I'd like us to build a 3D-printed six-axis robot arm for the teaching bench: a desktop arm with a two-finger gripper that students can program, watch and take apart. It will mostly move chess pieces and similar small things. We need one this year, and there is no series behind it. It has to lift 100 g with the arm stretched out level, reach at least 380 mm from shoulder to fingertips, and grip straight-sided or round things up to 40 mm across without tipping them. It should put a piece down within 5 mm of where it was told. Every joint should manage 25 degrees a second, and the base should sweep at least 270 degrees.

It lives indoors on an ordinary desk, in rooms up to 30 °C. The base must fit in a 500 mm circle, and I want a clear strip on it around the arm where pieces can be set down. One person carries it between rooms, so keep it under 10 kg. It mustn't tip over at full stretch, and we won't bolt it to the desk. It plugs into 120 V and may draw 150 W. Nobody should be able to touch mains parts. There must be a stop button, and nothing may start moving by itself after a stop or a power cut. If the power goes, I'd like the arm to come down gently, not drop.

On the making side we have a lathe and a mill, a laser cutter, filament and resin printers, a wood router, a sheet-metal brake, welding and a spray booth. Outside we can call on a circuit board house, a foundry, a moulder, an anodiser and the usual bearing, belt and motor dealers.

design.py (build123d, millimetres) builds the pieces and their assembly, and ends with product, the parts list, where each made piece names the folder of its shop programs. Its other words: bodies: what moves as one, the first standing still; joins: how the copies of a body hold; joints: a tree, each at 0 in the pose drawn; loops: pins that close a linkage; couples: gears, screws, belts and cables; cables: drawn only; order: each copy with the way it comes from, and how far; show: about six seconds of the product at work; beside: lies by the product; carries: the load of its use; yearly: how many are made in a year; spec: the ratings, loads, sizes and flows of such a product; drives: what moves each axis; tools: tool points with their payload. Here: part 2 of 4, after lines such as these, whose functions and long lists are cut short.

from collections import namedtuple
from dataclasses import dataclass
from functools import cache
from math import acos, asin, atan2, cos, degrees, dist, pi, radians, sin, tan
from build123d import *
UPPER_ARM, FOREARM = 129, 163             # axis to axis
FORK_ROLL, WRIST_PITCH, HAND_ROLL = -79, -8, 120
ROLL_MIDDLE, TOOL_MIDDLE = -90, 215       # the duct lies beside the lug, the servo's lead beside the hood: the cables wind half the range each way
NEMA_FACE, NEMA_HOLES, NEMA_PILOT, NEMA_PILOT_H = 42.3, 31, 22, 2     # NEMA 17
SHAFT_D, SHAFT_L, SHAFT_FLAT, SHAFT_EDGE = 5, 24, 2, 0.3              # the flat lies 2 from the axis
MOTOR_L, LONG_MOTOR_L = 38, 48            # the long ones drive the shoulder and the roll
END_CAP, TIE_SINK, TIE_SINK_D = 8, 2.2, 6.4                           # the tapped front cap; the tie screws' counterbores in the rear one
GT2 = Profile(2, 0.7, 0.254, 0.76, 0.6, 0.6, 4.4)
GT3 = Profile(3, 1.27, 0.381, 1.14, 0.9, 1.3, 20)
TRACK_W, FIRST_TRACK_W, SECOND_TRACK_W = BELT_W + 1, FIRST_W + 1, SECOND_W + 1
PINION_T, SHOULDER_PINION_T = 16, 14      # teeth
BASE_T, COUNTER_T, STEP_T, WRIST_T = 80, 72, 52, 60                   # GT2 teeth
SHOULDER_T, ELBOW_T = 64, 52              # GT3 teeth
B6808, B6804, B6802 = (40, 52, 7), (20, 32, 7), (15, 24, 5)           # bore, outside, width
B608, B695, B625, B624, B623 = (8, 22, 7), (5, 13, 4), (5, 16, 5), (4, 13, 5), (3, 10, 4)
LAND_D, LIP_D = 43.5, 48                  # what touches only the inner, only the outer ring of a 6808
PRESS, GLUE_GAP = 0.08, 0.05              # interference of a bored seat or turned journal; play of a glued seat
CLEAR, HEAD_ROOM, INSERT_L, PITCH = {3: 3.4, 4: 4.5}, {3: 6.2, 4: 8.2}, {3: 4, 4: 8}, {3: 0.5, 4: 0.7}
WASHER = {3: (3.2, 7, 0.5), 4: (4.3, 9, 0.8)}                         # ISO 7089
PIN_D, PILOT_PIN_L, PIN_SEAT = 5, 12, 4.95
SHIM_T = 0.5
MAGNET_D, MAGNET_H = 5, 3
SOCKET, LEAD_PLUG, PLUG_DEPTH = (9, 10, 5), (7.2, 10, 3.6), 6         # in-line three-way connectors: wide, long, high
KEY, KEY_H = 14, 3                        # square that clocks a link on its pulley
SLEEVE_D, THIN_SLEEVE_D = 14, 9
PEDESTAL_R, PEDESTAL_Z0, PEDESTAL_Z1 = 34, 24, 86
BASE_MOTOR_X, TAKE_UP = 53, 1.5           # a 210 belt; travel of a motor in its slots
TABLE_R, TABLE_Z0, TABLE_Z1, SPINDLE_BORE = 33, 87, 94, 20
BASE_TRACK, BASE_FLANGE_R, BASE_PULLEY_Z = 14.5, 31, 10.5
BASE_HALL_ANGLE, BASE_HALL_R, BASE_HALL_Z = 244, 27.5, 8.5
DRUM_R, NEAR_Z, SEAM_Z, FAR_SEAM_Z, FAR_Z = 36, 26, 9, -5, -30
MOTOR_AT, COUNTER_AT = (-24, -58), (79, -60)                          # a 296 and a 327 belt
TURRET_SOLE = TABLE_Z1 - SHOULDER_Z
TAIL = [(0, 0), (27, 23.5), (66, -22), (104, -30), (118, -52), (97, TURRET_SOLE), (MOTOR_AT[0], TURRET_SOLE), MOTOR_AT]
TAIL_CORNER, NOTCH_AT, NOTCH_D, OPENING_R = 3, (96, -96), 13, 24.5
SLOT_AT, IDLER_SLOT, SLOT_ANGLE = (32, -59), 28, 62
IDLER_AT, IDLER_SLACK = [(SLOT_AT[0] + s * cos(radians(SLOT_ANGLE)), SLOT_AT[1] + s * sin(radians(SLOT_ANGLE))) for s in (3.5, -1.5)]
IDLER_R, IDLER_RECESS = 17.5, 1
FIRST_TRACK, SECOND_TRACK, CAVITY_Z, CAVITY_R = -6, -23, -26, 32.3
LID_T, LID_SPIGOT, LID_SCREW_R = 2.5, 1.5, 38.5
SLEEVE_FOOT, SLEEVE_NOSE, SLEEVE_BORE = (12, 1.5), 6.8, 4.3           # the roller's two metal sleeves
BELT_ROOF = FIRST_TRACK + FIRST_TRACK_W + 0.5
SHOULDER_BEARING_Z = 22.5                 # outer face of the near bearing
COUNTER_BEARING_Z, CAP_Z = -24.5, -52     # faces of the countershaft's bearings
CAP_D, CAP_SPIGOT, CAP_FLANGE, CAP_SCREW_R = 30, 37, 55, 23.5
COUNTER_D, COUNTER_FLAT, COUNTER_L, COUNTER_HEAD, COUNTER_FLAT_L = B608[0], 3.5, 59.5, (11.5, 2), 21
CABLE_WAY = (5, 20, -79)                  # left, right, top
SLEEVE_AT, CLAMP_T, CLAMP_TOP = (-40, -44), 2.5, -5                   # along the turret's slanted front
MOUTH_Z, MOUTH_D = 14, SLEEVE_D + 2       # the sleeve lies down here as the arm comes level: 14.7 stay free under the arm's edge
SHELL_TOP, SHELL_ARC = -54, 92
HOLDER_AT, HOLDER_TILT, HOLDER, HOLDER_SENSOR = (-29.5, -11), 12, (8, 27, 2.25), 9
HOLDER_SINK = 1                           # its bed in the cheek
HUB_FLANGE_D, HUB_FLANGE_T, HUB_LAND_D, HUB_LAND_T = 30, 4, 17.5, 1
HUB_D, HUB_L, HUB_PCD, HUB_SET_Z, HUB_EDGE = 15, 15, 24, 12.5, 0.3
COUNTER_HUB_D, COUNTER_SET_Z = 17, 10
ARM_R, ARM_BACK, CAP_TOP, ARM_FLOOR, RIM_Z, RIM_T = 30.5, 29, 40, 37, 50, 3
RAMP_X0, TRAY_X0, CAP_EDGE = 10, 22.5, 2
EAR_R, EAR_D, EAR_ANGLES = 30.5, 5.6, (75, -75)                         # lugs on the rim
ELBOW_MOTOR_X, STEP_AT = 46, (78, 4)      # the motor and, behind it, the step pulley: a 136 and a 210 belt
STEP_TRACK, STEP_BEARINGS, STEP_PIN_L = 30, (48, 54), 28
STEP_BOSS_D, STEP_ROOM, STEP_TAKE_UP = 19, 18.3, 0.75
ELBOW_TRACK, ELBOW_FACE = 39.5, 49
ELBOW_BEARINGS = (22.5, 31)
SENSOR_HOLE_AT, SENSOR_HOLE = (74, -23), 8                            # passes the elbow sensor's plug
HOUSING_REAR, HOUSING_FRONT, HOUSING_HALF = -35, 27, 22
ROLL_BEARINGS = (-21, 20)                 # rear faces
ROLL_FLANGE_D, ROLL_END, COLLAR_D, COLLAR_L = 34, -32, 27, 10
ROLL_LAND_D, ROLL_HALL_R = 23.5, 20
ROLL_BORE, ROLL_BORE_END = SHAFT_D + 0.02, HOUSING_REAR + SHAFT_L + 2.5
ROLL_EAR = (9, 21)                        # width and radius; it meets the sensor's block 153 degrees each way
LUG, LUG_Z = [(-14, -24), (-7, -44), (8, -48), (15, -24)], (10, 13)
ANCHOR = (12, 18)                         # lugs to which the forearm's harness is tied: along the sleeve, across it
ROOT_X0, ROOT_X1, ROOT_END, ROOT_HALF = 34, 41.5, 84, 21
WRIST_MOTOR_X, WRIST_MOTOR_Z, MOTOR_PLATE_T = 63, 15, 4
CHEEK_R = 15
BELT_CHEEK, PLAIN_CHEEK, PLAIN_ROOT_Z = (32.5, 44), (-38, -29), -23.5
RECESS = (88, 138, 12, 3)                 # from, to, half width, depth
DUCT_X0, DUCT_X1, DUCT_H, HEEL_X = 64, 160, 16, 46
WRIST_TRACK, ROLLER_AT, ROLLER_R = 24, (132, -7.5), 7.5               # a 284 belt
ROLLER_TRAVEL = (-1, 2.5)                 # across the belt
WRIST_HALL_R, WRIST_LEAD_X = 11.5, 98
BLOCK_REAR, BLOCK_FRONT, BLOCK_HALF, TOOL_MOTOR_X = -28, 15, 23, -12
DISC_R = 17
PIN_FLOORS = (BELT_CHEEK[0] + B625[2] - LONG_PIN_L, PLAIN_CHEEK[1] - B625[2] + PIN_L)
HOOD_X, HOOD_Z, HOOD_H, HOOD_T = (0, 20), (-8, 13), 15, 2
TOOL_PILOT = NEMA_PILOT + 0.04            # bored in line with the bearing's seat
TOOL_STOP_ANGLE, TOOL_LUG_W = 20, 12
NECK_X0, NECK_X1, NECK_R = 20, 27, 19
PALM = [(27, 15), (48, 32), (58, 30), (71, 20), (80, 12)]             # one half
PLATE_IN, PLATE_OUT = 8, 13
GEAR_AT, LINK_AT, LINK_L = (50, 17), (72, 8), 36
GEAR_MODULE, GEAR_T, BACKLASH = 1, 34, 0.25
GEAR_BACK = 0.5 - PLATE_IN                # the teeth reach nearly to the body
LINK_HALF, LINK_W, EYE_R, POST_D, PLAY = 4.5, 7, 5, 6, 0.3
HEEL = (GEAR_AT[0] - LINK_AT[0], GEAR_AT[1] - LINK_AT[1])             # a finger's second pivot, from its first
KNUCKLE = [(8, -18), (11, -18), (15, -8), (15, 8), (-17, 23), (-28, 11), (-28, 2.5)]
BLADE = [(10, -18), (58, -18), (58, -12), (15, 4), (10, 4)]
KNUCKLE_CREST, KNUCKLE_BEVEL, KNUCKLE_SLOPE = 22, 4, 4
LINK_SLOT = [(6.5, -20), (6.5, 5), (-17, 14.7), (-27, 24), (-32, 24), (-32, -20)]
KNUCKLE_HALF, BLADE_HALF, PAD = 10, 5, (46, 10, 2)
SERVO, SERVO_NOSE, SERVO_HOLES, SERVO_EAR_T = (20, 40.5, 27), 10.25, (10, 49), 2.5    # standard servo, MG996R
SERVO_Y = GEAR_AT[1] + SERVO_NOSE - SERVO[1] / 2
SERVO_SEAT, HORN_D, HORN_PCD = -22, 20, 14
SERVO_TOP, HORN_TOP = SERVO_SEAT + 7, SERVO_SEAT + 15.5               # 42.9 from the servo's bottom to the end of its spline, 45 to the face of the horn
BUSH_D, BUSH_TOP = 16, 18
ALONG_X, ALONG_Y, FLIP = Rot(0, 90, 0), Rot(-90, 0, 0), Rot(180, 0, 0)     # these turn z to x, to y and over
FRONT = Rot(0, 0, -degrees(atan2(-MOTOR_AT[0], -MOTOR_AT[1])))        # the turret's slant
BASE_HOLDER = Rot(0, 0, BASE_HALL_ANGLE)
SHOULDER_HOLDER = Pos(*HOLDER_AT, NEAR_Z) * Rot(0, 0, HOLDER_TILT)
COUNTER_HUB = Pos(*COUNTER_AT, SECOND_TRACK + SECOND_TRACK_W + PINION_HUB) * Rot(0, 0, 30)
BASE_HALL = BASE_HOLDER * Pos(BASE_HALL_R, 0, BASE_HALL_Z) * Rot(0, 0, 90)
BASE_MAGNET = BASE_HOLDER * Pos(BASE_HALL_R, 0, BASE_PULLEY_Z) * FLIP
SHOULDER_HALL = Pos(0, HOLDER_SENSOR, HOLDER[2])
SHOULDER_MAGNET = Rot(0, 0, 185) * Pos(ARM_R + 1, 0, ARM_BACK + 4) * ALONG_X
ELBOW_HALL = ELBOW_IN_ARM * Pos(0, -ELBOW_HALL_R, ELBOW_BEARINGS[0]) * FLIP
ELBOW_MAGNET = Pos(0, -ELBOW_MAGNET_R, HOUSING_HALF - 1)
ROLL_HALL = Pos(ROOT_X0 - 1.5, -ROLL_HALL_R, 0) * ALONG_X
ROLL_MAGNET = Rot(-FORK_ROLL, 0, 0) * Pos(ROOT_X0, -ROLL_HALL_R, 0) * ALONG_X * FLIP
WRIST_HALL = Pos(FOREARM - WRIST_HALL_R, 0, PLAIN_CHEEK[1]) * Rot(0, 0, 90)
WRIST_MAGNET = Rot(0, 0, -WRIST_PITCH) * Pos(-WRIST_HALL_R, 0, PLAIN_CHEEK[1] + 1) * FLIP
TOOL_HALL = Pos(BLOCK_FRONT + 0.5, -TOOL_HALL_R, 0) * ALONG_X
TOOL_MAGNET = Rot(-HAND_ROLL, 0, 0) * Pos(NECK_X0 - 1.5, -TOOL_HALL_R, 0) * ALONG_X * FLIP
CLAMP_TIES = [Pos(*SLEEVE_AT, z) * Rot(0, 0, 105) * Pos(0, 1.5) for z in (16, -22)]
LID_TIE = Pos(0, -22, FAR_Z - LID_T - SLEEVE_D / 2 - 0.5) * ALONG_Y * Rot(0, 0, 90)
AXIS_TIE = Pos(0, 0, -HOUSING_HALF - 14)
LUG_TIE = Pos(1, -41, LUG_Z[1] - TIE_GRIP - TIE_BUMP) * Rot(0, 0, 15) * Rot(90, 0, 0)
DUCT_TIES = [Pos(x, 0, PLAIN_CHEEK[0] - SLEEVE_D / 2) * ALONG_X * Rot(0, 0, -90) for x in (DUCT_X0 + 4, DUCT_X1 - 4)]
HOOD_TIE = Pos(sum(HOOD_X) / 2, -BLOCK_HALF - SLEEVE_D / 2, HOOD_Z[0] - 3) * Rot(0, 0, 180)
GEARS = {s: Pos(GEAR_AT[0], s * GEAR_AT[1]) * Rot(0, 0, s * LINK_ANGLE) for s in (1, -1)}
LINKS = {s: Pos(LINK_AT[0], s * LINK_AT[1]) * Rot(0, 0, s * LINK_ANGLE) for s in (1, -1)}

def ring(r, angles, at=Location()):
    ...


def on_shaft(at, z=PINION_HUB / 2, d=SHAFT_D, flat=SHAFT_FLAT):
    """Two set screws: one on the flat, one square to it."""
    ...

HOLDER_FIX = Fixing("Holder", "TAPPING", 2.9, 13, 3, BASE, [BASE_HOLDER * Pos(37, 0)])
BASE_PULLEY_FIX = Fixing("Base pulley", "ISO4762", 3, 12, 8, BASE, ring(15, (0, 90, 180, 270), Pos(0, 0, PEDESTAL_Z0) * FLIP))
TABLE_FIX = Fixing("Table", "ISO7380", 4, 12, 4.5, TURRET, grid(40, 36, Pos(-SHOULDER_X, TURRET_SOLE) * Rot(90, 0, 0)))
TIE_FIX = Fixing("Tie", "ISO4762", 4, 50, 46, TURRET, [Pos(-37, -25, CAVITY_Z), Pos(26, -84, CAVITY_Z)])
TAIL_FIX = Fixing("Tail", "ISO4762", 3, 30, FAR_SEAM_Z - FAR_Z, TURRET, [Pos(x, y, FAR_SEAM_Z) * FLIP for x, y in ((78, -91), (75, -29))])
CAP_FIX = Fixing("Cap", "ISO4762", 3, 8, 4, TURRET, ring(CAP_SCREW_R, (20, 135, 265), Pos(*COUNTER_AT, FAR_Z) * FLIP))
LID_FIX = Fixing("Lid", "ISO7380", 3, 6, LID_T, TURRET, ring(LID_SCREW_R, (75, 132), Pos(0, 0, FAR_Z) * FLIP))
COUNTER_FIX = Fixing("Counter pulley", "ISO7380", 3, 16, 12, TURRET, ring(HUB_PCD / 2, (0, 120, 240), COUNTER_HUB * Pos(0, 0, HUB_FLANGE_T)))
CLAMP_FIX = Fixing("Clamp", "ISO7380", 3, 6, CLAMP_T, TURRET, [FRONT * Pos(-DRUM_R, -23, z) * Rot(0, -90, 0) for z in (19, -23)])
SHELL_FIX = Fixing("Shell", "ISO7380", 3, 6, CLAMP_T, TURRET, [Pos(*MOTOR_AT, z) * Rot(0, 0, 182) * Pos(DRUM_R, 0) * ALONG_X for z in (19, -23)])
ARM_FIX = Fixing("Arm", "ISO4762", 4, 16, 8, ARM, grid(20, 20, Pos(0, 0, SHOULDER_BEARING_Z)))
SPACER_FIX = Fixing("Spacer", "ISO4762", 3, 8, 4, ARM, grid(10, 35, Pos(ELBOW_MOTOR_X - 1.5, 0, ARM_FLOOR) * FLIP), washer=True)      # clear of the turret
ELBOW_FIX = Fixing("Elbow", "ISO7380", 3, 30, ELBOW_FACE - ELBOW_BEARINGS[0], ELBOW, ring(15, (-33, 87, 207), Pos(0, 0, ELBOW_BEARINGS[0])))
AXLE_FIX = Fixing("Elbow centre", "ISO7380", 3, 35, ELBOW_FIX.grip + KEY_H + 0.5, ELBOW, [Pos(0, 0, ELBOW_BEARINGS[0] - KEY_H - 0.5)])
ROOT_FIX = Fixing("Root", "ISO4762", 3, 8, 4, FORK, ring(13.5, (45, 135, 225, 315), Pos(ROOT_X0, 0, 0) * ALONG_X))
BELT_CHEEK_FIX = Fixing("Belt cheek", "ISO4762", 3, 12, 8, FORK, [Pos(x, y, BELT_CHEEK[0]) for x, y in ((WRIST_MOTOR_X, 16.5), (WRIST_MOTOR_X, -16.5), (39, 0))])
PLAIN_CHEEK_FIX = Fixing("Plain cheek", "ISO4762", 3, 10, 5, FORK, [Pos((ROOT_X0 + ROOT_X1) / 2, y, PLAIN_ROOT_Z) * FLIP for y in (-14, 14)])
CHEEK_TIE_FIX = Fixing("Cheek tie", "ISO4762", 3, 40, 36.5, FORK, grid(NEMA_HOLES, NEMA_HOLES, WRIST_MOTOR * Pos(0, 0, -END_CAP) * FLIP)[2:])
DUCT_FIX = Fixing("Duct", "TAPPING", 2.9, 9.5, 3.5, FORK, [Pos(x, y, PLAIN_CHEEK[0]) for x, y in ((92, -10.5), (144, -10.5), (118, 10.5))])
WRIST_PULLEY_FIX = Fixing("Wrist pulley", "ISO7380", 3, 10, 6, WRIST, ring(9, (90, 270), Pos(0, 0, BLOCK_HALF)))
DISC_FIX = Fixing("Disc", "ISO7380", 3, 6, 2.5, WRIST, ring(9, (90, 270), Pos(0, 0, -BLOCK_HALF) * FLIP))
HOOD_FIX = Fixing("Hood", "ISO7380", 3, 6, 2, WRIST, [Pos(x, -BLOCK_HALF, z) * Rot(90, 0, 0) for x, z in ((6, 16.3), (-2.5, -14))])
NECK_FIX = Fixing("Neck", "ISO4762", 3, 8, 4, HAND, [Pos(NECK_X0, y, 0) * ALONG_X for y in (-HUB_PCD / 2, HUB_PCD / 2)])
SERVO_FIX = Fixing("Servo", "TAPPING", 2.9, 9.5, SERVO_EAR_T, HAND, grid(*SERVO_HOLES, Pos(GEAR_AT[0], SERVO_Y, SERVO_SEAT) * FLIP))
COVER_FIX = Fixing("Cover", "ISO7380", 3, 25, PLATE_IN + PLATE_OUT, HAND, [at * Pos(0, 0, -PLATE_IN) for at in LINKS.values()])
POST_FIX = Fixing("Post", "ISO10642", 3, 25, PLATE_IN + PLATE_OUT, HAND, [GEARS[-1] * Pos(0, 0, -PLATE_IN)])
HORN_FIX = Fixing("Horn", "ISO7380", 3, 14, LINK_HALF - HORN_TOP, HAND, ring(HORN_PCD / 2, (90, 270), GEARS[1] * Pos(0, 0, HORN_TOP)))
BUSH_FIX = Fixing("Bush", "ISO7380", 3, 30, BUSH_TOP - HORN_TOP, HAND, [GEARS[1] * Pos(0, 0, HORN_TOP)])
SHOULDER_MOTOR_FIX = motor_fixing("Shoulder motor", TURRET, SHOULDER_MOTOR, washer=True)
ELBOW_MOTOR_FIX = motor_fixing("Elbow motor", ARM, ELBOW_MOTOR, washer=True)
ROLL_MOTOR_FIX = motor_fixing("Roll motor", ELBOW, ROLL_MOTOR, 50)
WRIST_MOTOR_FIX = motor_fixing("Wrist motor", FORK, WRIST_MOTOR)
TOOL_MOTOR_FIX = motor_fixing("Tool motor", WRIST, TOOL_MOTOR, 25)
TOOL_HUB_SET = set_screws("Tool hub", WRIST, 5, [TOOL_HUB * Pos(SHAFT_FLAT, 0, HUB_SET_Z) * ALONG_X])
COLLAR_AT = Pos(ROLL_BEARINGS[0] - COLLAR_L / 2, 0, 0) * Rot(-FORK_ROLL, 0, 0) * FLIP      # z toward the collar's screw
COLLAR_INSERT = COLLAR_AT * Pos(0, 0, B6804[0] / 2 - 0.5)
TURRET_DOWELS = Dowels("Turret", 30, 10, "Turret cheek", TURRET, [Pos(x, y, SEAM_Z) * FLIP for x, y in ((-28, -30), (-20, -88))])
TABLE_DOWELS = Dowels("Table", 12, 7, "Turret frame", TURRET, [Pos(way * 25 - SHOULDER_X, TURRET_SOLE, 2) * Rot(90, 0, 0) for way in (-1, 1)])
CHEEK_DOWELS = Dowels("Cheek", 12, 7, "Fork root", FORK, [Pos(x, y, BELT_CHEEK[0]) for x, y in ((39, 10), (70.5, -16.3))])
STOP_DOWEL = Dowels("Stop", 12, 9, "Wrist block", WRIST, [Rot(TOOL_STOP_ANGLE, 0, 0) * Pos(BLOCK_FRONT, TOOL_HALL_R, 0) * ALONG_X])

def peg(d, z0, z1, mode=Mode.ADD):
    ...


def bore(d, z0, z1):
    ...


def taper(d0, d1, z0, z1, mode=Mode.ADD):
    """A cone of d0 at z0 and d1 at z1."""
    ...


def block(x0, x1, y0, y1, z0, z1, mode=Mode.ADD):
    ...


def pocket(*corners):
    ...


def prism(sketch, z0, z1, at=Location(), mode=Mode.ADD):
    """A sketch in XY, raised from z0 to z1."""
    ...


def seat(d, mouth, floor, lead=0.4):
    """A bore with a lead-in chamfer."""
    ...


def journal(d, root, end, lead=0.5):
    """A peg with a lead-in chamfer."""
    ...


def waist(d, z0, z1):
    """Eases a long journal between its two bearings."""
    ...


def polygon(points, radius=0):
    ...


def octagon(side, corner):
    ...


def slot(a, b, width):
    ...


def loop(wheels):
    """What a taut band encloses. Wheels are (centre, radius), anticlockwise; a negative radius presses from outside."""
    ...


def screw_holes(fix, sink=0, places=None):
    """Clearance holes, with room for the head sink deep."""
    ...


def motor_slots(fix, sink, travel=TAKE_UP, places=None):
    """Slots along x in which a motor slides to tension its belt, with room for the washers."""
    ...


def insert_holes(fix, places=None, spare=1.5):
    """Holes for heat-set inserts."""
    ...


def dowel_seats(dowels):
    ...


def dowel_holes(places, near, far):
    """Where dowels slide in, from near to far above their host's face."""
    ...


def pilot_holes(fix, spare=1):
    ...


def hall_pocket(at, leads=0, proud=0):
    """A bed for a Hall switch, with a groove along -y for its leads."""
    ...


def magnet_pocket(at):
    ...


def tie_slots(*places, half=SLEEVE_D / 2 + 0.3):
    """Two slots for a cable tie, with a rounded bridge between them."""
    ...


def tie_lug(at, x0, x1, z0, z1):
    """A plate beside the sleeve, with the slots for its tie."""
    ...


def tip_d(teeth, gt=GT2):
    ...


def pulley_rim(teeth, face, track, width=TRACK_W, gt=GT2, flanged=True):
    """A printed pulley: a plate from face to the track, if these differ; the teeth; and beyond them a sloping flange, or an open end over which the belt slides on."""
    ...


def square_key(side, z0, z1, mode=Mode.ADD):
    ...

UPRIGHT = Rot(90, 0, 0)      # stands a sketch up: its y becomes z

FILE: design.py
def make_base_pulley():
    with BuildPart() as pulley:
        pulley_rim(BASE_T, BASE_PULLEY_Z, BASE_TRACK)
        peg(2 * BASE_FLANGE_R, BASE_PULLEY_Z, BASE_TRACK)
        peg(LAND_D, BASE_TRACK, PEDESTAL_Z0)
        seat(SPINDLE_BORE, BASE_PULLEY_Z, PEDESTAL_Z0, lead=1)
        seat(SPINDLE_BORE + 4.2, PEDESTAL_Z0, PEDESTAL_Z0 - 2.4)
        screw_holes(BASE_PULLEY_FIX, 6)
        magnet_pocket(BASE_MAGNET)
    return pulley.part


def make_base_sensor_holder():
    with BuildPart() as holder:
        prism(polygon([(24, -9), (45, -9), (45, 9), (24, 9)], 1.5), 0, HOLDER_FIX.grip)
        prism(polygon([(24, -9), (31.5, -9), (31.5, 9), (24, 9)], 1.5), 0, BASE_HALL_Z)
        screw_holes(HOLDER_FIX, places=[BASE_HOLDER.inverse() * at for at in HOLDER_FIX.places])
        hall_pocket(BASE_HOLDER.inverse() * BASE_HALL, leads=4)
    return holder.part


# ---------------------------------------------------------------- turret and shoulder
def turret_slice(z0, z1, foot):
    """The slanted oval with its foot, the groove for the sleeve and the notch in the tail's lower corner."""
    prism(slot((0, 0), MOTOR_AT, 2 * DRUM_R), z0, z1)
    prism(foot, z0, z1)
    with Locations(FRONT * Pos(*SLEEVE_AT)):
        bore(SLEEVE_D + 2, z0, z1)
    with Locations(NOTCH_AT):
        bore(NOTCH_D, z0, z1)


def idler_slot(z0, z1, width=CLEAR[4]):
    along = Pos(*SLOT_AT) * Rot(0, 0, SLOT_ANGLE)
    prism(slot((-IDLER_SLOT / 2 + 2, 0), (IDLER_SLOT / 2 - 2, 0), width), z0, z1, along, Mode.SUBTRACT)


def sleeve_mouth(front=FRONT):
    with Locations(front * Pos(*SLEEVE_AT, MOUTH_Z) * Rot(45, 0, 0)):
        bore(MOUTH_D, 0, 25)


def holder_outline(play=0):
    with BuildSketch() as sketch:
        RectangleRounded(HOLDER[0] + 2 * play, HOLDER[1] + 2 * play, 1)
    return sketch.sketch


def first_belt_way(z0, z1):
    prism(loop([(MOTOR_AT, 8.5), (COUNTER_AT, OPENING_R - 0.2)]), z0, z1, mode=Mode.SUBTRACT)
    with Locations(Pos(*MOTOR_AT) * Pos(NEMA_HOLES / 2, 0)):      # the room for two of the motor's screws runs into it
        half = WASHER[3][1] / 2 + 0.25 + TAKE_UP
        pocket(-half, half, -NEMA_HOLES / 2, NEMA_HOLES / 2, z0, z1)


def make_turret_cheek():
    tie = TIE_FIX.places[1].position
    room = NEMA_FACE / 2 + 0.8
    foot = polygon([MOTOR_AT, (MOTOR_AT[0], TURRET_SOLE), (41, TURRET_SOLE), (41, -86), (tie.X + 4, tie.Y + 7), (tie.X - 5, tie.Y + 7), (tie.X - 11, MOTOR_AT[1] - room), (MOTOR_AT[0] + 1, MOTOR_AT[1] - room)])
    with BuildPart() as cheek:
        turret_slice(SEAM_Z, NEAR_Z, foot)
        left, low, high = MOTOR_AT[0] - room - TAKE_UP, MOTOR_AT[1] - room, MOTOR_AT[1] + room
        prism(polygon([(left, low + 4), (left + 4, low), (tie.X - 11, low), (tie.X - 11, low + 10), (DRUM_R, high), (left + 4, high), (left, high - 4)]), SEAM_Z, NEAR_Z, mode=Mode.SUBTRACT)
        bore(LIP_D, SEAM_Z, NEAR_Z)
        bore(B6808[1] - PRESS, SHOULDER_BEARING_Z - B6808[2], SHOULDER_BEARING_Z)
        taper(B6808[1] - PRESS, B6808[1] + 1, SHOULDER_BEARING_Z, NEAR_Z, Mode.SUBTRACT)
        sleeve_mouth()
        prism(holder_outline(PLAY / 2), -HOLDER_SINK, 0, SHOULDER_HOLDER, Mode.SUBTRACT)
        dowel_seats(TURRET_DOWELS)
        screw_holes(TIE_FIX, 10)
        insert_holes(TABLE_FIX, [at for at in TABLE_FIX.places if at.position.Z > 0])
        insert_holes(CLAMP_FIX, CLAMP_FIX.places[:1])
        insert_holes(SHELL_FIX, SHELL_FIX.places[:1])
    return cheek.part


def make_turret_frame():
    with BuildPart() as frame:
        turret_slice(FAR_SEAM_Z, SEAM_Z, polygon(TAIL, TAIL_CORNER))
        bore(LIP_D, FAR_SEAM_Z, SEAM_Z)
        seat(B6808[1] - PRESS, FAR_SEAM_Z, FAR_SEAM_Z + B6808[2])
        first_belt_way(FAR_SEAM_Z, BELT_ROOF)
        with Locations(COUNTER_AT):
            seat(2 * OPENING_R, SEAM_Z, FAR_SEAM_Z, lead=0.8)
        prism(slot((-TAKE_UP, 0), (TAKE_UP, 0), NEMA_PILOT + 0.4), FAR_SEAM_Z, SEAM_Z, Pos(*MOTOR_AT), Mode.SUBTRACT)
        motor_slots(SHOULDER_MOTOR_FIX, 10)
        idler_slot(FAR_SEAM_Z, SEAM_Z)
        pocket(CABLE_WAY[0], CABLE_WAY[1], TURRET_SOLE, CABLE_WAY[2], FAR_SEAM_Z, SEAM_Z - 2)
        screw_holes(TIE_FIX)
        insert_holes(TAIL_FIX, spare=2.5)
        dowel_holes(TURRET_DOWELS.places, 0, SEAM_Z - FAR_SEAM_Z)
        dowel_seats(TABLE_DOWELS)
    return frame.part


def make_turret_back():
    with BuildPart() as back:
        turret_slice(FAR_Z, FAR_SEAM_Z, polygon(TAIL, TAIL_CORNER))
        prism(loop([((0, 0), CAVITY_R), (IDLER_SLACK, IDLER_R + 1), (COUNTER_AT, 11)]), CAVITY_Z, FAR_SEAM_Z, mode=Mode.SUBTRACT)
        first_belt_way(FIRST_TRACK - 1, FAR_SEAM_Z)
        prism(slot((-TAKE_UP, 0), (TAKE_UP, 0), 19), SEAM_Z - SHAFT_L - 1.5, FAR_SEAM_Z, Pos(*MOTOR_AT), Mode.SUBTRACT)
        seat(2 * CAVITY_R, FAR_Z, CAVITY_Z)      # the second belt is led onto the shoulder pulley through this window
        with Locations(COUNTER_AT):
            seat(CAP_SPIGOT + 0.3, FAR_Z, FAR_SEAM_Z)
        motor_slots(SHOULDER_MOTOR_FIX, SEAM_Z - FAR_Z)      # a key reaches the motor's screws
        idler_slot(FAR_Z, CAVITY_Z)
        idler_slot(FAR_Z, FAR_Z + IDLER_RECESS, WASHER[4][1] + 0.6)
        pocket(CABLE_WAY[0], CABLE_WAY[1], TURRET_SOLE, CABLE_WAY[2], FAR_Z, FAR_SEAM_Z)
        screw_holes(TIE_FIX)
        with BuildSketch(Plane.XY.offset(FAR_Z)):
            with Locations([(at.position.X, at.position.Y) for at in TIE_FIX.places]):
                RegularPolygon(3.65, 6, major_radius=False, rotation=30)
        extrude(amount=CAVITY_Z - FAR_Z, mode=Mode.SUBTRACT)
        screw_holes(TAIL_FIX)
        dowel_holes(TURRET_DOWELS.places, SEAM_Z - FAR_SEAM_Z, TURRET_DOWELS.reach)
        insert_holes(CAP_FIX)
        insert_holes(LID_FIX)
        insert_holes(TABLE_FIX, [at for at in TABLE_FIX.places if at.position.Z < 0])
        insert_holes(CLAMP_FIX, CLAMP_FIX.places[1:])
        insert_holes(SHELL_FIX, SHELL_FIX.places[1:])
    return back.part


def make_belt_lid():
    with BuildPart() as lid:
        journal(2 * DRUM_R, FAR_Z, FAR_Z - LID_T)
        for at in LID_FIX.places:
            prism(slot((0, 0), (at.position.X, at.position.Y), 8), FAR_Z - LID_T, FAR_Z)
        journal(2 * CAVITY_R - 0.6, FAR_Z, FAR_Z + LID_SPIGOT)
        tie_lug(LID_TIE, -ANCHOR[1] / 2, ANCHOR[1] / 2, -ANCHOR[0] / 2, ANCHOR[0] / 2)
        screw_holes(LID_FIX)
    return lid.part


def make_cable_clamp():
    inner, (x, y), face = SLEEVE_D / 2 + 1, SLEEVE_AT, -DRUM_R - CLAMP_T
    outer, hood = inner + CLAMP_T, 65      # the plate runs out into a hood over the sleeve
    with BuildSketch() as section:
        with BuildLine():
            round_side = CenterArc(SLEEVE_AT, outer, 180 - hood, 90 + hood)
            bed = CenterArc(SLEEVE_AT, inner, 270, -270 + degrees(acos((-DRUM_R - x) / inner)))
            Line(round_side @ 1, bed @ 0)
            Polyline(bed @ 1, (-DRUM_R, CLAMP_TOP), (face, CLAMP_TOP), (face, y + 17))
            TangentArc((face, y + 17), round_side @ 0, tangent=(0, -1))
        make_face()
    with BuildPart() as clamp:
        prism(section.sketch, FAR_Z, NEAR_Z + 2)
        tie_slots(*CLAMP_TIES)
        sleeve_mouth(Location())
        screw_holes(CLAMP_FIX, places=[FRONT.inverse() * at for at in CLAMP_FIX.places])
    return clamp.part


def make_front_shell():
    centre = (0, -dist((0, 0), MOTOR_AT))
    with BuildSketch() as section:
        with BuildLine():
            inner = CenterArc(centre, DRUM_R, 180, SHELL_ARC)
            outer = CenterArc(centre, DRUM_R + CLAMP_T, 180, SHELL_ARC)
            Polyline(inner @ 0, (-DRUM_R, SHELL_TOP), (-DRUM_R - CLAMP_T, SHELL_TOP), outer @ 0)
            Line(inner @ 1, outer @ 1)
        make_face()
    with BuildPart() as shell:
        prism(section.sketch, FAR_Z, NEAR_Z, FRONT)
        sleeve_mouth()
        screw_holes(SHELL_FIX)
    return shell.part


def make_shoulder_sensor_holder():
    with BuildPart() as holder:
        prism(holder_outline(), -HOLDER_SINK, HOLDER[2])
        hall_pocket(SHOULDER_HALL, leads=HOLDER[1])
    return holder.part


def make_shoulder_pulley():
    with BuildPart() as pulley:
        pulley_rim(SHOULDER_T, SECOND_TRACK, SECOND_TRACK, SECOND_TRACK_W, GT3)      # the belt slides on over its open end
        peg(LAND_D, SECOND_TRACK, FAR_SEAM_Z)
        journal(B6808[0] + PRESS, FAR_SEAM_Z, SHOULDER_BEARING_Z)
        square_key(KEY, SHOULDER_BEARING_Z, SHOULDER_BEARING_Z + KEY_H)
        insert_holes(ARM_FIX)
    return pulley.part


def make_counter_pulley():
    with BuildPart() as pulley:
        pulley_rim(COUNTER_T, SEAM_Z, FIRST_TRACK, FIRST_TRACK_W, flanged=False)
        seat(HUB_FLANGE_D + 0.4, FIRST_TRACK, COUNTER_HUB.position.Z + HUB_FLANGE_T)
        seat(COUNTER_HUB_D + 0.2, COUNTER_HUB.position.Z + HUB_FLANGE_T, SEAM_Z - 0.8)
        screw_holes(COUNTER_FIX, places=[Pos(*COUNTER_AT).inverse() * at for at in COUNTER_FIX.places])
    return pulley.part


def make_countershaft():
    head_d, head_t = COUNTER_HEAD
    with BuildPart() as shaft:
        peg(head_d, -head_t, 0)
        journal(COUNTER_D, 0, COUNTER_L, lead=SHAFT_EDGE)
        pocket(COUNTER_FLAT, COUNTER_D, -COUNTER_D, COUNTER_D, COUNTER_L - COUNTER_FLAT_L, COUNTER_L)
    return shaft.part


def flanged_hub(boss_d, bore_d, set_d, set_places):
    peg(HUB_FLANGE_D, 0, HUB_FLANGE_T)
    journal(boss_d, HUB_FLANGE_T, HUB_L, lead=HUB_EDGE)
    seat(bore_d, HUB_L, 0, lead=HUB_EDGE)
    with PolarLocations(HUB_PCD / 2, 6):
        bore(3, 0, HUB_FLANGE_T)
    with Locations(set_places):
        bore(set_d, -1, boss_d)


def make_hub():
    with BuildPart() as hub:
        peg(HUB_LAND_D, HUB_FLANGE_T, HUB_FLANGE_T + HUB_LAND_T)
        flanged_hub(HUB_D, SHAFT_D, 3, on_shaft(Location(), HUB_SET_Z)[:1])
    return hub.part


def make_counter_hub():
    with BuildPart() as hub:
        flanged_hub(COUNTER_HUB_D, COUNTER_D, 4, on_shaft(Location(), COUNTER_SET_Z, COUNTER_D, COUNTER_FLAT))
    return hub.part


def make_bearing_cap():
    """Carries both of the countershaft's bearings, and comes out with shaft, pinion and hub."""
    with BuildPart() as cap:
        peg(CAP_FLANGE, FAR_Z - CAP_FIX.grip, FAR_Z)
        peg(CAP_D, CAP_Z, FAR_Z)
        journal(CAP_SPIGOT, FAR_Z, COUNTER_BEARING_Z)
        bore(B608[1] - 3, CAP_Z, COUNTER_BEARING_Z)
        seat(B608[1] - PRESS, CAP_Z, CAP_Z + B608[2])
        seat(B608[1] - PRESS, COUNTER_BEARING_Z, COUNTER_BEARING_Z - B608[2])
        screw_holes(CAP_FIX, places=[Pos(*COUNTER_AT).inverse() * at for at in CAP_FIX.places])
    return cap.part


def make_shoulder_roller():
    side = (SECOND_TRACK_W + 1 - B624[2]) / 2
    with BuildPart() as roller:
        peg(2 * IDLER_R, -side, B624[2] + side)
        seat(11.2, -side, 0, lead=1.2)
        seat(B624[1] + GLUE_GAP, B624[2] + side, 0)
    return roller.part


def idler_sleeve(length):
    with BuildPart() as sleeve:
        peg(SLEEVE_FOOT[0], 0, SLEEVE_FOOT[1])
        peg(SLEEVE_NOSE, 0, length)
        bore(SLEEVE_BORE, 0, length)
    return sleeve.part


IDLER_Z = SECOND_TRACK + (SECOND_TRACK_W - B624[2]) / 2      # far face of the roller's bearing


def make_long_sleeve():
    return idler_sleeve(BELT_ROOF - IDLER_Z - B624[2])


def make_short_sleeve():
    return idler_sleeve(IDLER_Z - CAVITY_Z)


# ---------------------------------------------------------------- upper arm and elbow
def make_upper_arm():
    elbow, inside = (UPPER_ARM, 0), ARM_R - RIM_T
    with BuildPart() as arm:
        prism(slot((0, 0), elbow, 2 * ARM_R), ARM_BACK, RIM_Z)
        rise = RIM_Z - CAP_TOP
        with BuildSketch(Plane.XZ) as step:      # the cap lies lower than the rim, and sweeps up to it
            Polygon((-ARM_R - 1, CAP_TOP), (RAMP_X0 + rise, CAP_TOP), (RAMP_X0 + rise, RIM_Z + 1), (-ARM_R - 1, RIM_Z + 1), align=None)
            fillet(step.vertices().group_by(Axis.X)[-1].sort_by(Axis.Y)[0], rise)
        extrude(amount=ARM_R + 1, both=True, mode=Mode.SUBTRACT)
        fillet(arm.edges().filter_by(lambda e: e.center().Z > CAP_TOP - 0.1 and e.center().Z < RIM_Z - 1 and (abs(e.center().Y) > ARM_R - 0.1 or e.center().X < 0) and e.center().X < RAMP_X0 + rise), CAP_EDGE)
        peg(LAND_D, SHOULDER_BEARING_Z, ARM_BACK)
        with Locations(elbow):
            peg(2 * ARM_R, ELBOW_BEARINGS[0], ARM_BACK)
            with Locations(ring(EAR_R, EAR_ANGLES)):
                peg(EAR_D, ARM_FLOOR, RIM_Z)
        with BuildSketch(Plane.XY.offset(ARM_FLOOR)):      # the tray
            with Locations((TRAY_X0, 0)):
                Rectangle(UPPER_ARM - TRAY_X0, 2 * inside, align=(Align.MIN, Align.CENTER))
            with Locations(elbow):
                Circle(inside)
        extrude(amount=RIM_Z, mode=Mode.SUBTRACT)
        with Locations(elbow):
            top = ELBOW_BEARINGS[1] + B6808[2]
            peg(2 * ARM_R - 1, ARM_FLOOR, top)
            bore(LIP_D, ELBOW_BEARINGS[0], top)
            seat(B6808[1] - PRESS, ELBOW_BEARINGS[0], ELBOW_BEARINGS[0] + B6808[2])
            seat(B6808[1] - PRESS, top, ELBOW_BEARINGS[1])
            with Locations(ring(EAR_R, EAR_ANGLES)):
                bore(2.4, ARM_FLOOR + 3, RIM_Z)
        square_key(KEY + 0.3, SHOULDER_BEARING_Z, SHOULDER_BEARING_Z + KEY_H + 0.5, Mode.SUBTRACT)
        screw_holes(ARM_FIX, RIM_Z)
        motor_slots(SPACER_FIX, 5)
        window = loop([((ELBOW_MOTOR_X - TAKE_UP, 0), 7.5), ((STEP_AT[0] + TAKE_UP, STEP_AT[1]), STEP_ROOM), ((STEP_AT[0] - TAKE_UP, STEP_AT[1]), STEP_ROOM)])
        prism(window, ARM_BACK, ARM_FLOOR, mode=Mode.SUBTRACT)      # the first belt runs in the floor
        with Locations(SENSOR_HOLE_AT):
            seat(SENSOR_HOLE, ARM_FLOOR, ARM_BACK)
        hall_pocket(ELBOW_HALL * Rot(0, 0, 180), leads=2)
        magnet_pocket(SHOULDER_MAGNET)
    return arm.part


def make_motor_spacer():
    """Carries the elbow motor and the step pulley. The motor slides on it to tension the first belt; it slides in the arm to tension the open one."""
    home, (x, y), (low, high) = Pos(-ELBOW_MOTOR_X, 0), (STEP_AT[0] - ELBOW_MOTOR_X, STEP_AT[1]), STEP_BEARINGS
    r, top = STEP_BOSS_D / 2, high + B695[2]
    with BuildPart() as spacer:
        prism(octagon(NEMA_FACE, 2), ARM_FLOOR, RIM_Z)
        prism(polygon([(x - 12, y - 15), (x - 5, y - 12), (x - 5, y + 12), (x - 12, y + 15)]), ARM_FLOOR, RIM_Z)      # the nose
        prism(polygon([(x - r, y - 13), (x + 3, y - 8.5), (x + 3, y + 8.5), (x - r, y + 13)]), low, top)
        with Locations((x, y)):
            peg(STEP_BOSS_D - 0.5, low, top)
            bore(2 * STEP_ROOM, ARM_FLOOR, ELBOW_TRACK + 0.5)
            bore(STEP_BOSS_D + 1, ARM_FLOOR, low)
            bore(B695[1] - 2, low, top)
            seat(B695[1] - PRESS, low, low + B695[2])
            seat(B695[1] - PRESS, top, high)
        prism(slot((-STEP_TAKE_UP, 0), (STEP_TAKE_UP, 0), NEMA_PILOT + 0.4), ARM_FLOOR, RIM_Z, mode=Mode.SUBTRACT)
        motor_slots(ELBOW_MOTOR_FIX, RIM_Z - ARM_FLOOR, STEP_TAKE_UP, [home * at for at in ELBOW_MOTOR_FIX.places])
        insert_holes(SPACER_FIX, [home * at for at in SPACER_FIX.places])
    return spacer.part


def make_step_pulley():
    """The first belt's wheel and the open belt's pinion in one."""
    with BuildPart() as pulley:
        pulley_rim(STEP_T, STEP_TRACK, STEP_TRACK)
        peg(tip_d(STEP_T) + 2 * GT2.flange, STEP_TRACK + TRACK_W + 1, ELBOW_TRACK)
        pulley_rim(PINION_T, ELBOW_TRACK, ELBOW_TRACK, TRACK_W - 0.4, GT3)
        peg(7.5, ELBOW_TRACK, STEP_BEARINGS[0])
        seat(PIN_SEAT, STEP_BEARINGS[0], STEP_TRACK, lead=0.3)
    return pulley.part


def make_elbow_pulley():
    with BuildPart() as pulley:
        pulley_rim(ELBOW_T, ELBOW_FACE, ELBOW_TRACK, gt=GT3, flanged=False)
        peg(LAND_D, ELBOW_BEARINGS[1] + B6808[2], ELBOW_TRACK)
        journal(B6808[0] + PRESS, ELBOW_TRACK, ELBOW_BEARINGS[0])
        square_key(KEY, ELBOW_BEARINGS[0] - KEY_H, ELBOW_BEARINGS[0])
        screw_holes(ELBOW_FIX)
        screw_holes(AXLE_FIX)
    return pulley.part


def make_elbow_housing():
    half, bearing = HOUSING_HALF, B6804[1] - PRESS
    with BuildPart() as housing:
        prism(octagon(2 * half, 2), HOUSING_REAR, HOUSING_FRONT, ALONG_X)
        peg(2 * ARM_R, -half, half)
        pocket(HOUSING_FRONT, ARM_R, -half, half, -half, half)
        taper(LAND_D + 0.5, LAND_D - 0.5, half, ELBOW_BEARINGS[0])
        prism(polygon(LUG, 1.5), *LUG_Z)
        tie_slots(LUG_TIE, half=5.2)
        tie_lug(AXIS_TIE, -ANCHOR[1] / 2, ANCHOR[1] / 2, -ANCHOR[0] / 2, -half - AXIS_TIE.position.Z)
        block(HOUSING_FRONT, ROLL_HALL.position.X, -half, -ROLL_FLANGE_D / 2 - 0.6, -4, 4)
        with Locations(ALONG_X):      # the roll axis
            bore(28, HOUSING_REAR, HOUSING_FRONT)
            seat(B6804[1] + 0.6, HOUSING_REAR, ROLL_BEARINGS[0] - 0.3)
            taper(B6804[1] + 0.6, bearing, ROLL_BEARINGS[0] - 0.3, ROLL_BEARINGS[0], Mode.SUBTRACT)
            bore(bearing, ROLL_BEARINGS[0], ROLL_BEARINGS[0] + B6804[2])
            seat(bearing, HOUSING_FRONT, ROLL_BEARINGS[1])
        with Locations(Rot(FORK_ROLL, 0, 0) * COLLAR_AT):
            bore(4, 0, half)
        screw_holes(ROLL_MOTOR_FIX, 24)
        square_key(KEY + 0.3, AXLE_FIX.places[0].position.Z, ELBOW_BEARINGS[0], Mode.SUBTRACT)
        insert_holes(ELBOW_FIX, spare=0.3)
        insert_holes(AXLE_FIX, spare=3)
        magnet_pocket(ELBOW_MAGNET)
        hall_pocket(ROLL_HALL, leads=1)
    return housing.part

def make_roll_spindle():
    with BuildPart() as spindle:
        with Locations(ALONG_X):
            peg(ROLL_FLANGE_D, HOUSING_FRONT + 0.6, ROOT_X0)
            peg(ROLL_LAND_D, HOUSING_FRONT, ROOT_X0)
            journal(B6804[0] + PRESS, HOUSING_FRONT, ROLL_END)
            waist(B6804[0] + PRESS, ROLL_BEARINGS[0] + B6804[2] + 1, ROLL_BEARINGS[1] - 1)
            seat(PIN_SEAT, ROOT_X0, ROOT_X0 - PILOT_PIN_L / 2)
            seat(ROLL_BORE, ROLL_END, ROLL_BORE_END)
        with Locations(Rot(-ROLL_MIDDLE, 0, 0)):
            block(HOUSING_FRONT + 0.6, ROOT_X0, ROLL_FLANGE_D / 2 - 1, ROLL_EAR[1], -ROLL_EAR[0] / 2, ROLL_EAR[0] / 2)
        with Locations(COLLAR_AT):      # the collar's screw bears on the flat of the motor's shaft
            bore(3.2, 0, B6804[0])
        with Locations(COLLAR_INSERT):
            bore(4, -INSERT_L[3] - 1, 1)
        insert_holes(ROOT_FIX, spare=1)
    return spindle.part


def make_roll_collar():
    rear = ROLL_BEARINGS[0] - COLLAR_L
    with BuildPart() as collar:
        with Locations(ALONG_X):
            peg(COLLAR_D, rear, ROLL_BEARINGS[0] - 0.8)
            peg(ROLL_LAND_D, rear, ROLL_BEARINGS[0])
            seat(B6804[0] + 0.3, ROLL_BEARINGS[0], rear)
        with Locations(COLLAR_AT):
            bore(3.2, 0, COLLAR_D)
    return collar.part


# ---------------------------------------------------------------- fork and wrist
def root_section(x1, z0, z1):
    """The fork's square root, with chamfered long edges."""
    prism(polygon([(ROOT_X0, 2 - ROOT_HALF), (ROOT_X0 + 2, -ROOT_HALF), (x1 - 4, -ROOT_HALF), (x1, 4 - ROOT_HALF),
                   (x1, ROOT_HALF - 4), (x1 - 4, ROOT_HALF), (ROOT_X0 + 2, ROOT_HALF), (ROOT_X0, ROOT_HALF - 2)]), z0, z1)


def make_fork_root():
    plate_top = WRIST_MOTOR_Z + MOTOR_PLATE_T
    with BuildPart() as root:
        root_section(ROOT_END, PLAIN_ROOT_Z, BELT_CHEEK[0])
        pocket(ROOT_X1, ROOT_END, -ROOT_HALF, ROOT_HALF, PLAIN_ROOT_Z, WRIST_MOTOR_Z)
        with Locations((WRIST_MOTOR_X, 0)):
            seat(NEMA_PILOT + 0.4, WRIST_MOTOR_Z, BELT_CHEEK[0])
        pocket(WRIST_MOTOR_X, ROOT_END, -11.2, 11.2, plate_top, BELT_CHEEK[0])
        screw_holes(WRIST_MOTOR_FIX, 15)
        screw_holes(ROOT_FIX, 4)
        with Locations(ALONG_X):
            seat(PIN_D + 0.15, ROOT_X0, ROOT_X1)
        insert_holes(BELT_CHEEK_FIX)
        insert_holes(PLAIN_CHEEK_FIX, spare=2.5)
        dowel_seats(CHEEK_DOWELS)
        magnet_pocket(ROLL_MAGNET)
    return root.part


def cheek(inner, outer):
    """A cheek with the seat of a wrist bearing in its inner face."""
    root_section(ROOT_END, *sorted((inner, outer)))
    prism(slot((ROOT_END - CHEEK_R, 0), (FOREARM, 0), 2 * CHEEK_R), *sorted((inner, outer)))
    way = 1 if outer > inner else -1
    with Locations((FOREARM, 0)):
        seat(B625[1] - PRESS, inner, inner + way * B625[2])
        bore(11, inner, inner + way * (B625[2] + 0.8))
        bore(3, inner, outer)


def make_belt_cheek():
    inner, outer = BELT_CHEEK
    x0, x1, half, depth = RECESS
    with BuildPart() as part:
        cheek(inner, outer)
        prism(polygon([(x0, -half), (x1, -half), (x1, half), (x0, half)], 1), outer - depth, outer, mode=Mode.SUBTRACT)
        with Locations((WRIST_MOTOR_X, 0)):
            bore(15, inner, inner + 1.5)
            bore(7, inner, WRIST_MOTOR_Z + SHAFT_L + 1)
        slack, tight = ROLLER_TRAVEL
        prism(slot((0, slack), (0, tight), WASHER[3][1] + 0.4), inner, inner + WASHER[3][2], Pos(*ROLLER_AT), Mode.SUBTRACT)
        prism(slot((0, slack), (0, tight), 3.2), inner, outer, Pos(*ROLLER_AT), Mode.SUBTRACT)
        dowel_holes(CHEEK_DOWELS.places, 0, CHEEK_DOWELS.reach)
        screw_holes(BELT_CHEEK_FIX, 4)
    return part.part


def make_plain_cheek():
    outer, inner = PLAIN_CHEEK
    with BuildPart() as part:
        cheek(inner, outer)
        root_section(ROOT_END, inner, PLAIN_ROOT_Z)
        prism(polygon([(ROOT_X0, outer), (HEEL_X, outer), (ROOT_X0, inner)]), -ROOT_HALF, ROOT_HALF, UPRIGHT, Mode.SUBTRACT)
        screw_holes(PLAIN_CHEEK_FIX, 10)
        rear = WRIST_MOTOR_Z - MOTOR_L
        with Locations([(at.position.X, at.position.Y) for at in CHEEK_TIE_FIX.places]):      # pads on the motor's back, and spigots in its counterbores
            peg(9, PLAIN_ROOT_Z, rear)
            journal(TIE_SINK_D - 0.2, rear, rear + TIE_SINK - 0.45, lead=0.3)
        screw_holes(CHEEK_TIE_FIX, 10)
        screw_holes(DUCT_FIX, 6)
        hall_pocket(WRIST_HALL * Rot(0, 0, 180), leads=7)
        with Locations((WRIST_LEAD_X, 0)):      # the sensor's plug comes through from the duct
            bore(SENSOR_HOLE, outer, inner)
    return part.part


def make_cable_duct():
    with BuildPart() as duct:
        with BuildSketch(Plane.YZ.offset(DUCT_X0)):
            with Locations((0, PLAIN_CHEEK[0])):
                Polygon((-CHEEK_R, 0), (-CHEEK_R, -5), (-5, -DUCT_H), (5, -DUCT_H), (CHEEK_R, -5), (CHEEK_R, 0), align=None)
                with Locations((0, -SLEEVE_D / 4)):
                    Rectangle(SLEEVE_D + 0.6, SLEEVE_D / 2, mode=Mode.SUBTRACT)
                with Locations((0, -SLEEVE_D / 2)):
                    Circle(SLEEVE_D / 2 + 0.3, mode=Mode.SUBTRACT)
        extrude(amount=DUCT_X1 - DUCT_X0)
        tie_slots(*DUCT_TIES)
        pilot_holes(DUCT_FIX, spare=0.8)
        screw_holes(CHEEK_TIE_FIX, 25)
    return duct.part


ROLLER_Z = BELT_CHEEK[0] - SHIM_T - B623[2]      # inner face of the roller's bearing


def make_wrist_roller():
    with BuildPart() as roller:
        peg(2 * ROLLER_R, WRIST_TRACK, ROLLER_Z + B623[2] - 0.2)
        bore(7.5, WRIST_TRACK, ROLLER_Z)
        seat(B623[1] + GLUE_GAP, ROLLER_Z + B623[2] - 0.2, ROLLER_Z)
    return roller.part


def make_wrist_block():
    with BuildPart() as wrist:
        prism(octagon(2 * BLOCK_HALF, 4), BLOCK_REAR, BLOCK_FRONT, ALONG_X)
        prism(octagon(NEMA_FACE + 0.5, 3.5), BLOCK_REAR, TOOL_MOTOR_X, ALONG_X, Mode.SUBTRACT)
        with Locations(ALONG_X):      # the tool axis
            seat(TOOL_PILOT, TOOL_MOTOR_X, BLOCK_FRONT)
            seat(B6802[1] - PRESS, BLOCK_FRONT, BLOCK_FRONT - B6802[2])
        with Locations(TOOL_HUB_SET.places):
            bore(CLEAR[3], 0, BLOCK_HALF)
        for way, floor in zip((1, -1), PIN_FLOORS):
            seat(PIN_SEAT, way * BLOCK_HALF, floor)
        dowel_seats(STOP_DOWEL)
        screw_holes(TOOL_MOTOR_FIX, 7)
        insert_holes(WRIST_PULLEY_FIX)
        insert_holes(DISC_FIX)
        insert_holes(HOOD_FIX, spare=0.8)
        hall_pocket(TOOL_HALL, leads=3)
    return wrist.part


def make_wrist_pulley():
    top = WRIST_TRACK + TRACK_W + 1
    with BuildPart() as pulley:
        pulley_rim(WRIST_T, BLOCK_HALF, WRIST_TRACK)
        peg(8.4, top, BELT_CHEEK[0])
        seat(PIN_D + 0.1, BLOCK_HALF, BELT_CHEEK[0])
        screw_holes(WRIST_PULLEY_FIX, 3)
    return pulley.part


def make_wrist_disc():
    with BuildPart() as disc:
        peg(2 * DISC_R, PLAIN_CHEEK[1] + 0.5, -BLOCK_HALF)
        peg(8.4, PLAIN_CHEEK[1], -BLOCK_HALF)
        seat(PIN_D + 0.1, -BLOCK_HALF, PLAIN_CHEEK[1])
        screw_holes(DISC_FIX, 3)
        magnet_pocket(WRIST_MAGNET)
    return disc.part


def make_wrist_hood():
    face, roof, (x0, x1), (z0, z1) = -BLOCK_HALF, -BLOCK_HALF - HOOD_H, HOOD_X, HOOD_Z
    with BuildPart() as hood:
        block(x0, x1, roof, face, z0, z1)
        fillet(hood.edges().filter_by(Axis.Z).group_by(Axis.X)[0].sort_by(Axis.Y)[0], 5)
        block(x0 - 6, x0 + HOOD_T, face - HOOD_FIX.grip, face, -18, z1)
        block(x0 - 6, BLOCK_FRONT, face - HOOD_FIX.grip, face, z1, 20)
        prism(polygon([(x0 + HOOD_T, face + 5), (x0 + HOOD_T, roof + HOOD_T), (x1 + 5, roof + HOOD_T), (x1 + 5, face + 5)], 3.4), z0, z1 - HOOD_T, mode=Mode.SUBTRACT)
        block(x0 + 5, x1 - 5, roof, roof + HOOD_T, z0 - 6, z0)      # the sleeve is tied to this tongue
        tie_slots(HOOD_TIE)
        pocket(x0, x0 + HOOD_T, face - 7, face - HOOD_FIX.grip, -3, 7)      # for the motor's leads
        screw_holes(HOOD_FIX)
    return hood.part


# ---------------------------------------------------------------- gripper
def palm():
    with BuildSketch() as sketch:
        Polygon(*[(x, -y) for x, y in PALM], *PALM[::-1], align=None)
        fillet(sketch.vertices().filter_by(lambda v: v.X > PALM[0][0]), 6)
    return sketch.sketch


def make_gripper_body():
    x, (w, l, _) = GEAR_AT[0], SERVO
    ear = SERVO_Y + SERVO_HOLES[1] / 2 + 4
    with BuildPart() as body:
        with Locations(ALONG_X):
            peg(2 * NECK_R, NECK_X0, NECK_X1)
        with Locations(TOOL_MAGNET):
            peg(MAGNET_D + 3, -1.5, -1.5 - NECK_X1 + NECK_X0)
        with BuildSketch(Plane.YZ.offset(BLOCK_FRONT + 1)):      # the stop lug
            Circle(NECK_R)
            Circle(HUB_FLANGE_D / 2 + 0.5, mode=Mode.SUBTRACT)
            Rectangle(NECK_R, TOOL_LUG_W, TOOL_STOP_ANGLE + 180 - TOOL_MIDDLE, (Align.MIN, Align.CENTER), Mode.INTERSECT)
        extrude(amount=NECK_X0 - BLOCK_FRONT - 1)
        prism(palm(), -PLATE_OUT, -PLATE_IN)
        prism(polygon([(NECK_X1, 0), (x + w / 2, 0), (x + w / 2, ear), (x - w / 2 + 2, ear), (NECK_X1, PALM[0][1])]), -PLATE_OUT, -PLATE_IN)
        block(NECK_X1, NECK_X1 + 4, -PALM[0][1], PALM[0][1], -PLATE_IN, PLATE_IN)
        block(x - w / 2 + 2, x + w / 2 - 2, 2 * SERVO_Y - ear, ear, SERVO_SEAT, -PLATE_OUT)
        pocket(x - w / 2 - PLAY, x + w / 2 + PLAY, SERVO_Y - l / 2 - PLAY, SERVO_Y + l / 2 + PLAY, SERVO_SEAT, -PLATE_IN)
        with Locations(ALONG_X):
            seat(PIN_SEAT, NECK_X0, NECK_X0 + PILOT_PIN_L / 2)
        screw_holes(NECK_FIX, 8)
        for way in (1, -1):
            pocket(NECK_X1, NECK_X1 + 4, way * HUB_PCD / 2, way * PALM[0][1], -HEAD_ROOM[3] / 2, HEAD_ROOM[3] / 2)
        pilot_holes(SERVO_FIX)
        insert_holes(COVER_FIX)
        insert_holes(POST_FIX)
        magnet_pocket(TOOL_MAGNET)
    return body.part


def make_gripper_cover():
    with BuildPart() as cover:
        prism(palm(), PLATE_IN, PLATE_OUT)
        chamfer(cover.faces().sort_by(Axis.Z)[-1].edges(), 0.6)
        with Locations(*LINKS.values(), GEARS[-1]):
            peg(POST_D + 3, LINK_HALF + PLAY, PLATE_IN)
            journal(POST_D, LINK_HALF + PLAY, -PLATE_IN, lead=0.3)
        with Locations(GEARS[1]):
            seat(BUSH_D + 0.5, PLATE_OUT, PLATE_IN, lead=1.5)
        screw_holes(COVER_FIX)
        screw_holes(POST_FIX)
        with Locations(GEARS[-1]):
            taper(6.72, 3, PLATE_OUT, PLATE_OUT - 1.86, Mode.SUBTRACT)
    return cover.part


def make_gear_bush():
    with BuildPart() as bush:
        journal(BUSH_D, PLATE_OUT, LINK_HALF + 2.5)
        peg(8, LINK_HALF, PLATE_OUT)
        taper(10, 6.5, PLATE_OUT, BUSH_TOP)
        bore(CLEAR[3], LINK_HALF, BUSH_TOP)
    return bush.part


@cache
def spur_gear(phase):
    """Involute teeth of 20 degrees; the first lies phase pitches from +x."""
    pitch_r, step = GEAR_MODULE * GEAR_T / 2, 2 * pi / GEAR_T
    base_r = pitch_r * cos(radians(20))

    def point(r, middle, side):
        roll = acos(min(base_r / r, 1))
        half = step / 4 - BACKLASH / 4 / pitch_r + tan(radians(20)) - radians(20) - tan(roll) + roll
        return r * cos(middle + side * half), r * sin(middle + side * half)

    radii = (pitch_r - 1.25 * GEAR_MODULE, pitch_r, pitch_r + GEAR_MODULE)
    with BuildSketch() as sketch:
        with BuildLine():
            for k in range(GEAR_T):
                middle = (k + phase) * step
                rise, fall = [point(r, middle, -1) for r in radii], [point(r, middle, 1) for r in radii[::-1]]
                ThreePointArc(*rise)
                Line(rise[-1], fall[0])
                ThreePointArc(*fall)
                Line(fall[-1], point(radii[0], middle + step, -1))
        make_face()
    return sketch.sketch


def link_bar():
    """A bar along x with the eye for a finger's pivot."""
    prism(slot((0, 0), (LINK_L, 0), LINK_W), -LINK_HALF, LINK_HALF)
    with Locations((LINK_L, 0)):
        peg(2 * EYE_R, -LINK_HALF, LINK_HALF)
        seat(3.3, -LINK_HALF, LINK_HALF, lead=0.3)


def post_eye():
    peg(2 * EYE_R, PLAY - PLATE_IN, LINK_HALF)
    seat(POST_D + 0.4, LINK_HALF, PLAY - PLATE_IN, lead=0.3)


def make_drive_gear():
    with BuildPart() as gear:
        link_bar()
        prism(spur_gear(0), GEAR_BACK, LINK_HALF)
        seat(HORN_D + 0.3, GEAR_BACK, HORN_TOP, lead=0.3)
        screw_holes(HORN_FIX, places=[GEARS[1].inverse() * at for at in HORN_FIX.places + BUSH_FIX.places])
    return gear.part


def make_idle_gear():
    with BuildPart() as gear:
        link_bar()
        prism(spur_gear(0.5), GEAR_BACK, LINK_HALF)
        post_eye()
    return gear.part


def make_finger_link():
    with BuildPart() as link:
        link_bar()
        post_eye()
    return link.part


def make_finger():
    with BuildPart() as finger:
        with BuildSketch() as knuckle:
            Polygon(*KNUCKLE, align=None)
            fillet(knuckle.vertices().group_by(Axis.X)[0], 5)
        extrude(amount=KNUCKLE_HALF, both=True)
        outer_face = finger.faces().sort_by_distance((5, 30, 0))[0]
        chamfer(outer_face.edges().filter_by(Axis.Z, reverse=True), KNUCKLE_BEVEL)
        pocket(-30, 0, KNUCKLE_CREST, 30, -KNUCKLE_HALF, KNUCKLE_HALF)
        front = KNUCKLE[2][0]
        for way in (1, -1):      # its cheeks slope down to the blade
            slope = [(front, way * BLADE_HALF), (front, way * KNUCKLE_HALF), (front - KNUCKLE_SLOPE, way * KNUCKLE_HALF)]
            prism(polygon(slope[::way]), -30, 30, UPRIGHT, Mode.SUBTRACT)
        prism(polygon(BLADE), -BLADE_HALF, BLADE_HALF)
        prism(polygon(LINK_SLOT), -LINK_HALF - PLAY, LINK_HALF + PLAY, mode=Mode.SUBTRACT)
        with Locations((0, 0), HEEL):
            bore(3.3, -KNUCKLE_HALF, KNUCKLE_HALF)
        with BuildSketch(Plane.XY.offset(-KNUCKLE_HALF), Plane.XY.offset(KNUCKLE_HALF - 1.5)):      # either face takes heads or nuts
            with Locations((0, 0), HEEL):
                RegularPolygon(2.95, 6, major_radius=False, rotation=30)
        extrude(amount=1.5, mode=Mode.SUBTRACT)
        with Locations((0, 0), HEEL):      # under a round mouth
            for way in (1, -1):
                bore(7, way * KNUCKLE_HALF, way * (KNUCKLE_HALF - 0.4))
    return finger.part


def make_pad():
    with BuildPart() as pad:
        with BuildSketch():
            RectangleRounded(PAD[0], PAD[1], 1)
        extrude(amount=PAD[2])
    return pad.part


# ---------------------------------------------------------------- bought parts
@cache
def make_screw(standard, d, length):
    with BuildPart() as screw:
        if standard in ("TAPPING", "WOOD"):
            peg(d, 0, 0.8 * d - length)
            taper(d, 0.2 * d, 0.8 * d - length, -length)
        else:
            journal(d, 0, -length, lead=0.12 * d)
        top = {"ISO4762": d, "ISO7380": 0.55 * d, "TAPPING": 0.83 * d}.get(standard, 0)
        if standard == "ISO4762":
            journal({3: 5.5, 4: 7}[d], 0, top, lead=0.1 * d)
        elif standard in ("ISO7380", "TAPPING"):
            rim = top * (0.15 if standard == "ISO7380" else 0.45)
            with BuildSketch(Plane.XZ):
                with BuildLine():
                    Polyline((0.45 * d, top), (0, top), (0, 0), (0.95 * d, 0), (0.95 * d, rim))
                    RadiusArc((0.95 * d, rim), (0.45 * d, top), -d)
                make_face()
            revolve(axis=Axis.Z)
        elif standard == "ISO10642":
            taper(2.24 * d, d, 0, -0.62 * d)
        elif standard == "WOOD":
            taper(2 * d, d, 0, -d / 2)
        with BuildSketch(Plane.XY.offset(top)):
            if standard.startswith("ISO"):
                RegularPolygon({"ISO4762": 0.4, "ISO4026": 0.25}.get(standard, 0.32) * d, 6, major_radius=False)
            else:
                Rectangle(0.8 * d, 0.2 * d)
                Rectangle(0.2 * d, 0.8 * d)
        extrude(amount=-0.42 * d, mode=Mode.SUBTRACT)
    return screw.part


@cache
def make_nut(d, flats, height):
    with BuildPart() as nut:
        with BuildSketch():
            RegularPolygon(flats / 2, 6, major_radius=False, rotation=30)
            Circle(d / 2, mode=Mode.SUBTRACT)
        extrude(amount=height)
    return nut.part


@cache
def make_tube(bore_d, outside, z0, z1):
    """Inserts, bearing rings, washers and shims."""
    with BuildPart() as tube:
        peg(outside, z0, z1)
        bore(bore_d, z0, z1)
    return tube.part


def make_insert(d):
    return make_tube(d, d + 1, -INSERT_L[d], 0)


def make_washer(d):
    bore_d, across, thick = WASHER[d]
    return make_tube(bore_d, across, 0, thick)


def make_inner_ring(size):
    d, outside, width = size
    return make_tube(d, d + 0.32 * (outside - d), 0, width)


def make_outer_ring(size):
    d, outside, width = size
    return make_tube(d + 0.32 * (outside - d) + 0.3, outside, 0, width)


@cache
def make_pin(length, d=PIN_D):
    with BuildPart() as pin:
        journal(d, length / 2, length, lead=d / 10)
        journal(d, length / 2, 0, lead=d / 10)
    return pin.part


def plug_body(mode=Mode.ADD):
    w, l, h = LEAD_PLUG
    low = (SOCKET[2] - h) / 2
    block(-w / 2, w / 2, -PLUG_DEPTH, l - PLUG_DEPTH, low, low + h, mode)
    block(0.5, 2.5, -PLUG_DEPTH + 2, 0, low, SOCKET[2], mode)      # its key


def make_lead_socket():
    w, l, h = SOCKET
    with BuildPart() as socket:
        block(-w / 2, w / 2, -l, 0, 0, h)
        plug_body(Mode.SUBTRACT)
    return socket.part


def make_lead_plug():
    with BuildPart() as plug:
        plug_body()
    return plug.part


def make_magnet():
    with BuildPart() as magnet:
        peg(MAGNET_D, 0, MAGNET_H)
    return magnet.part
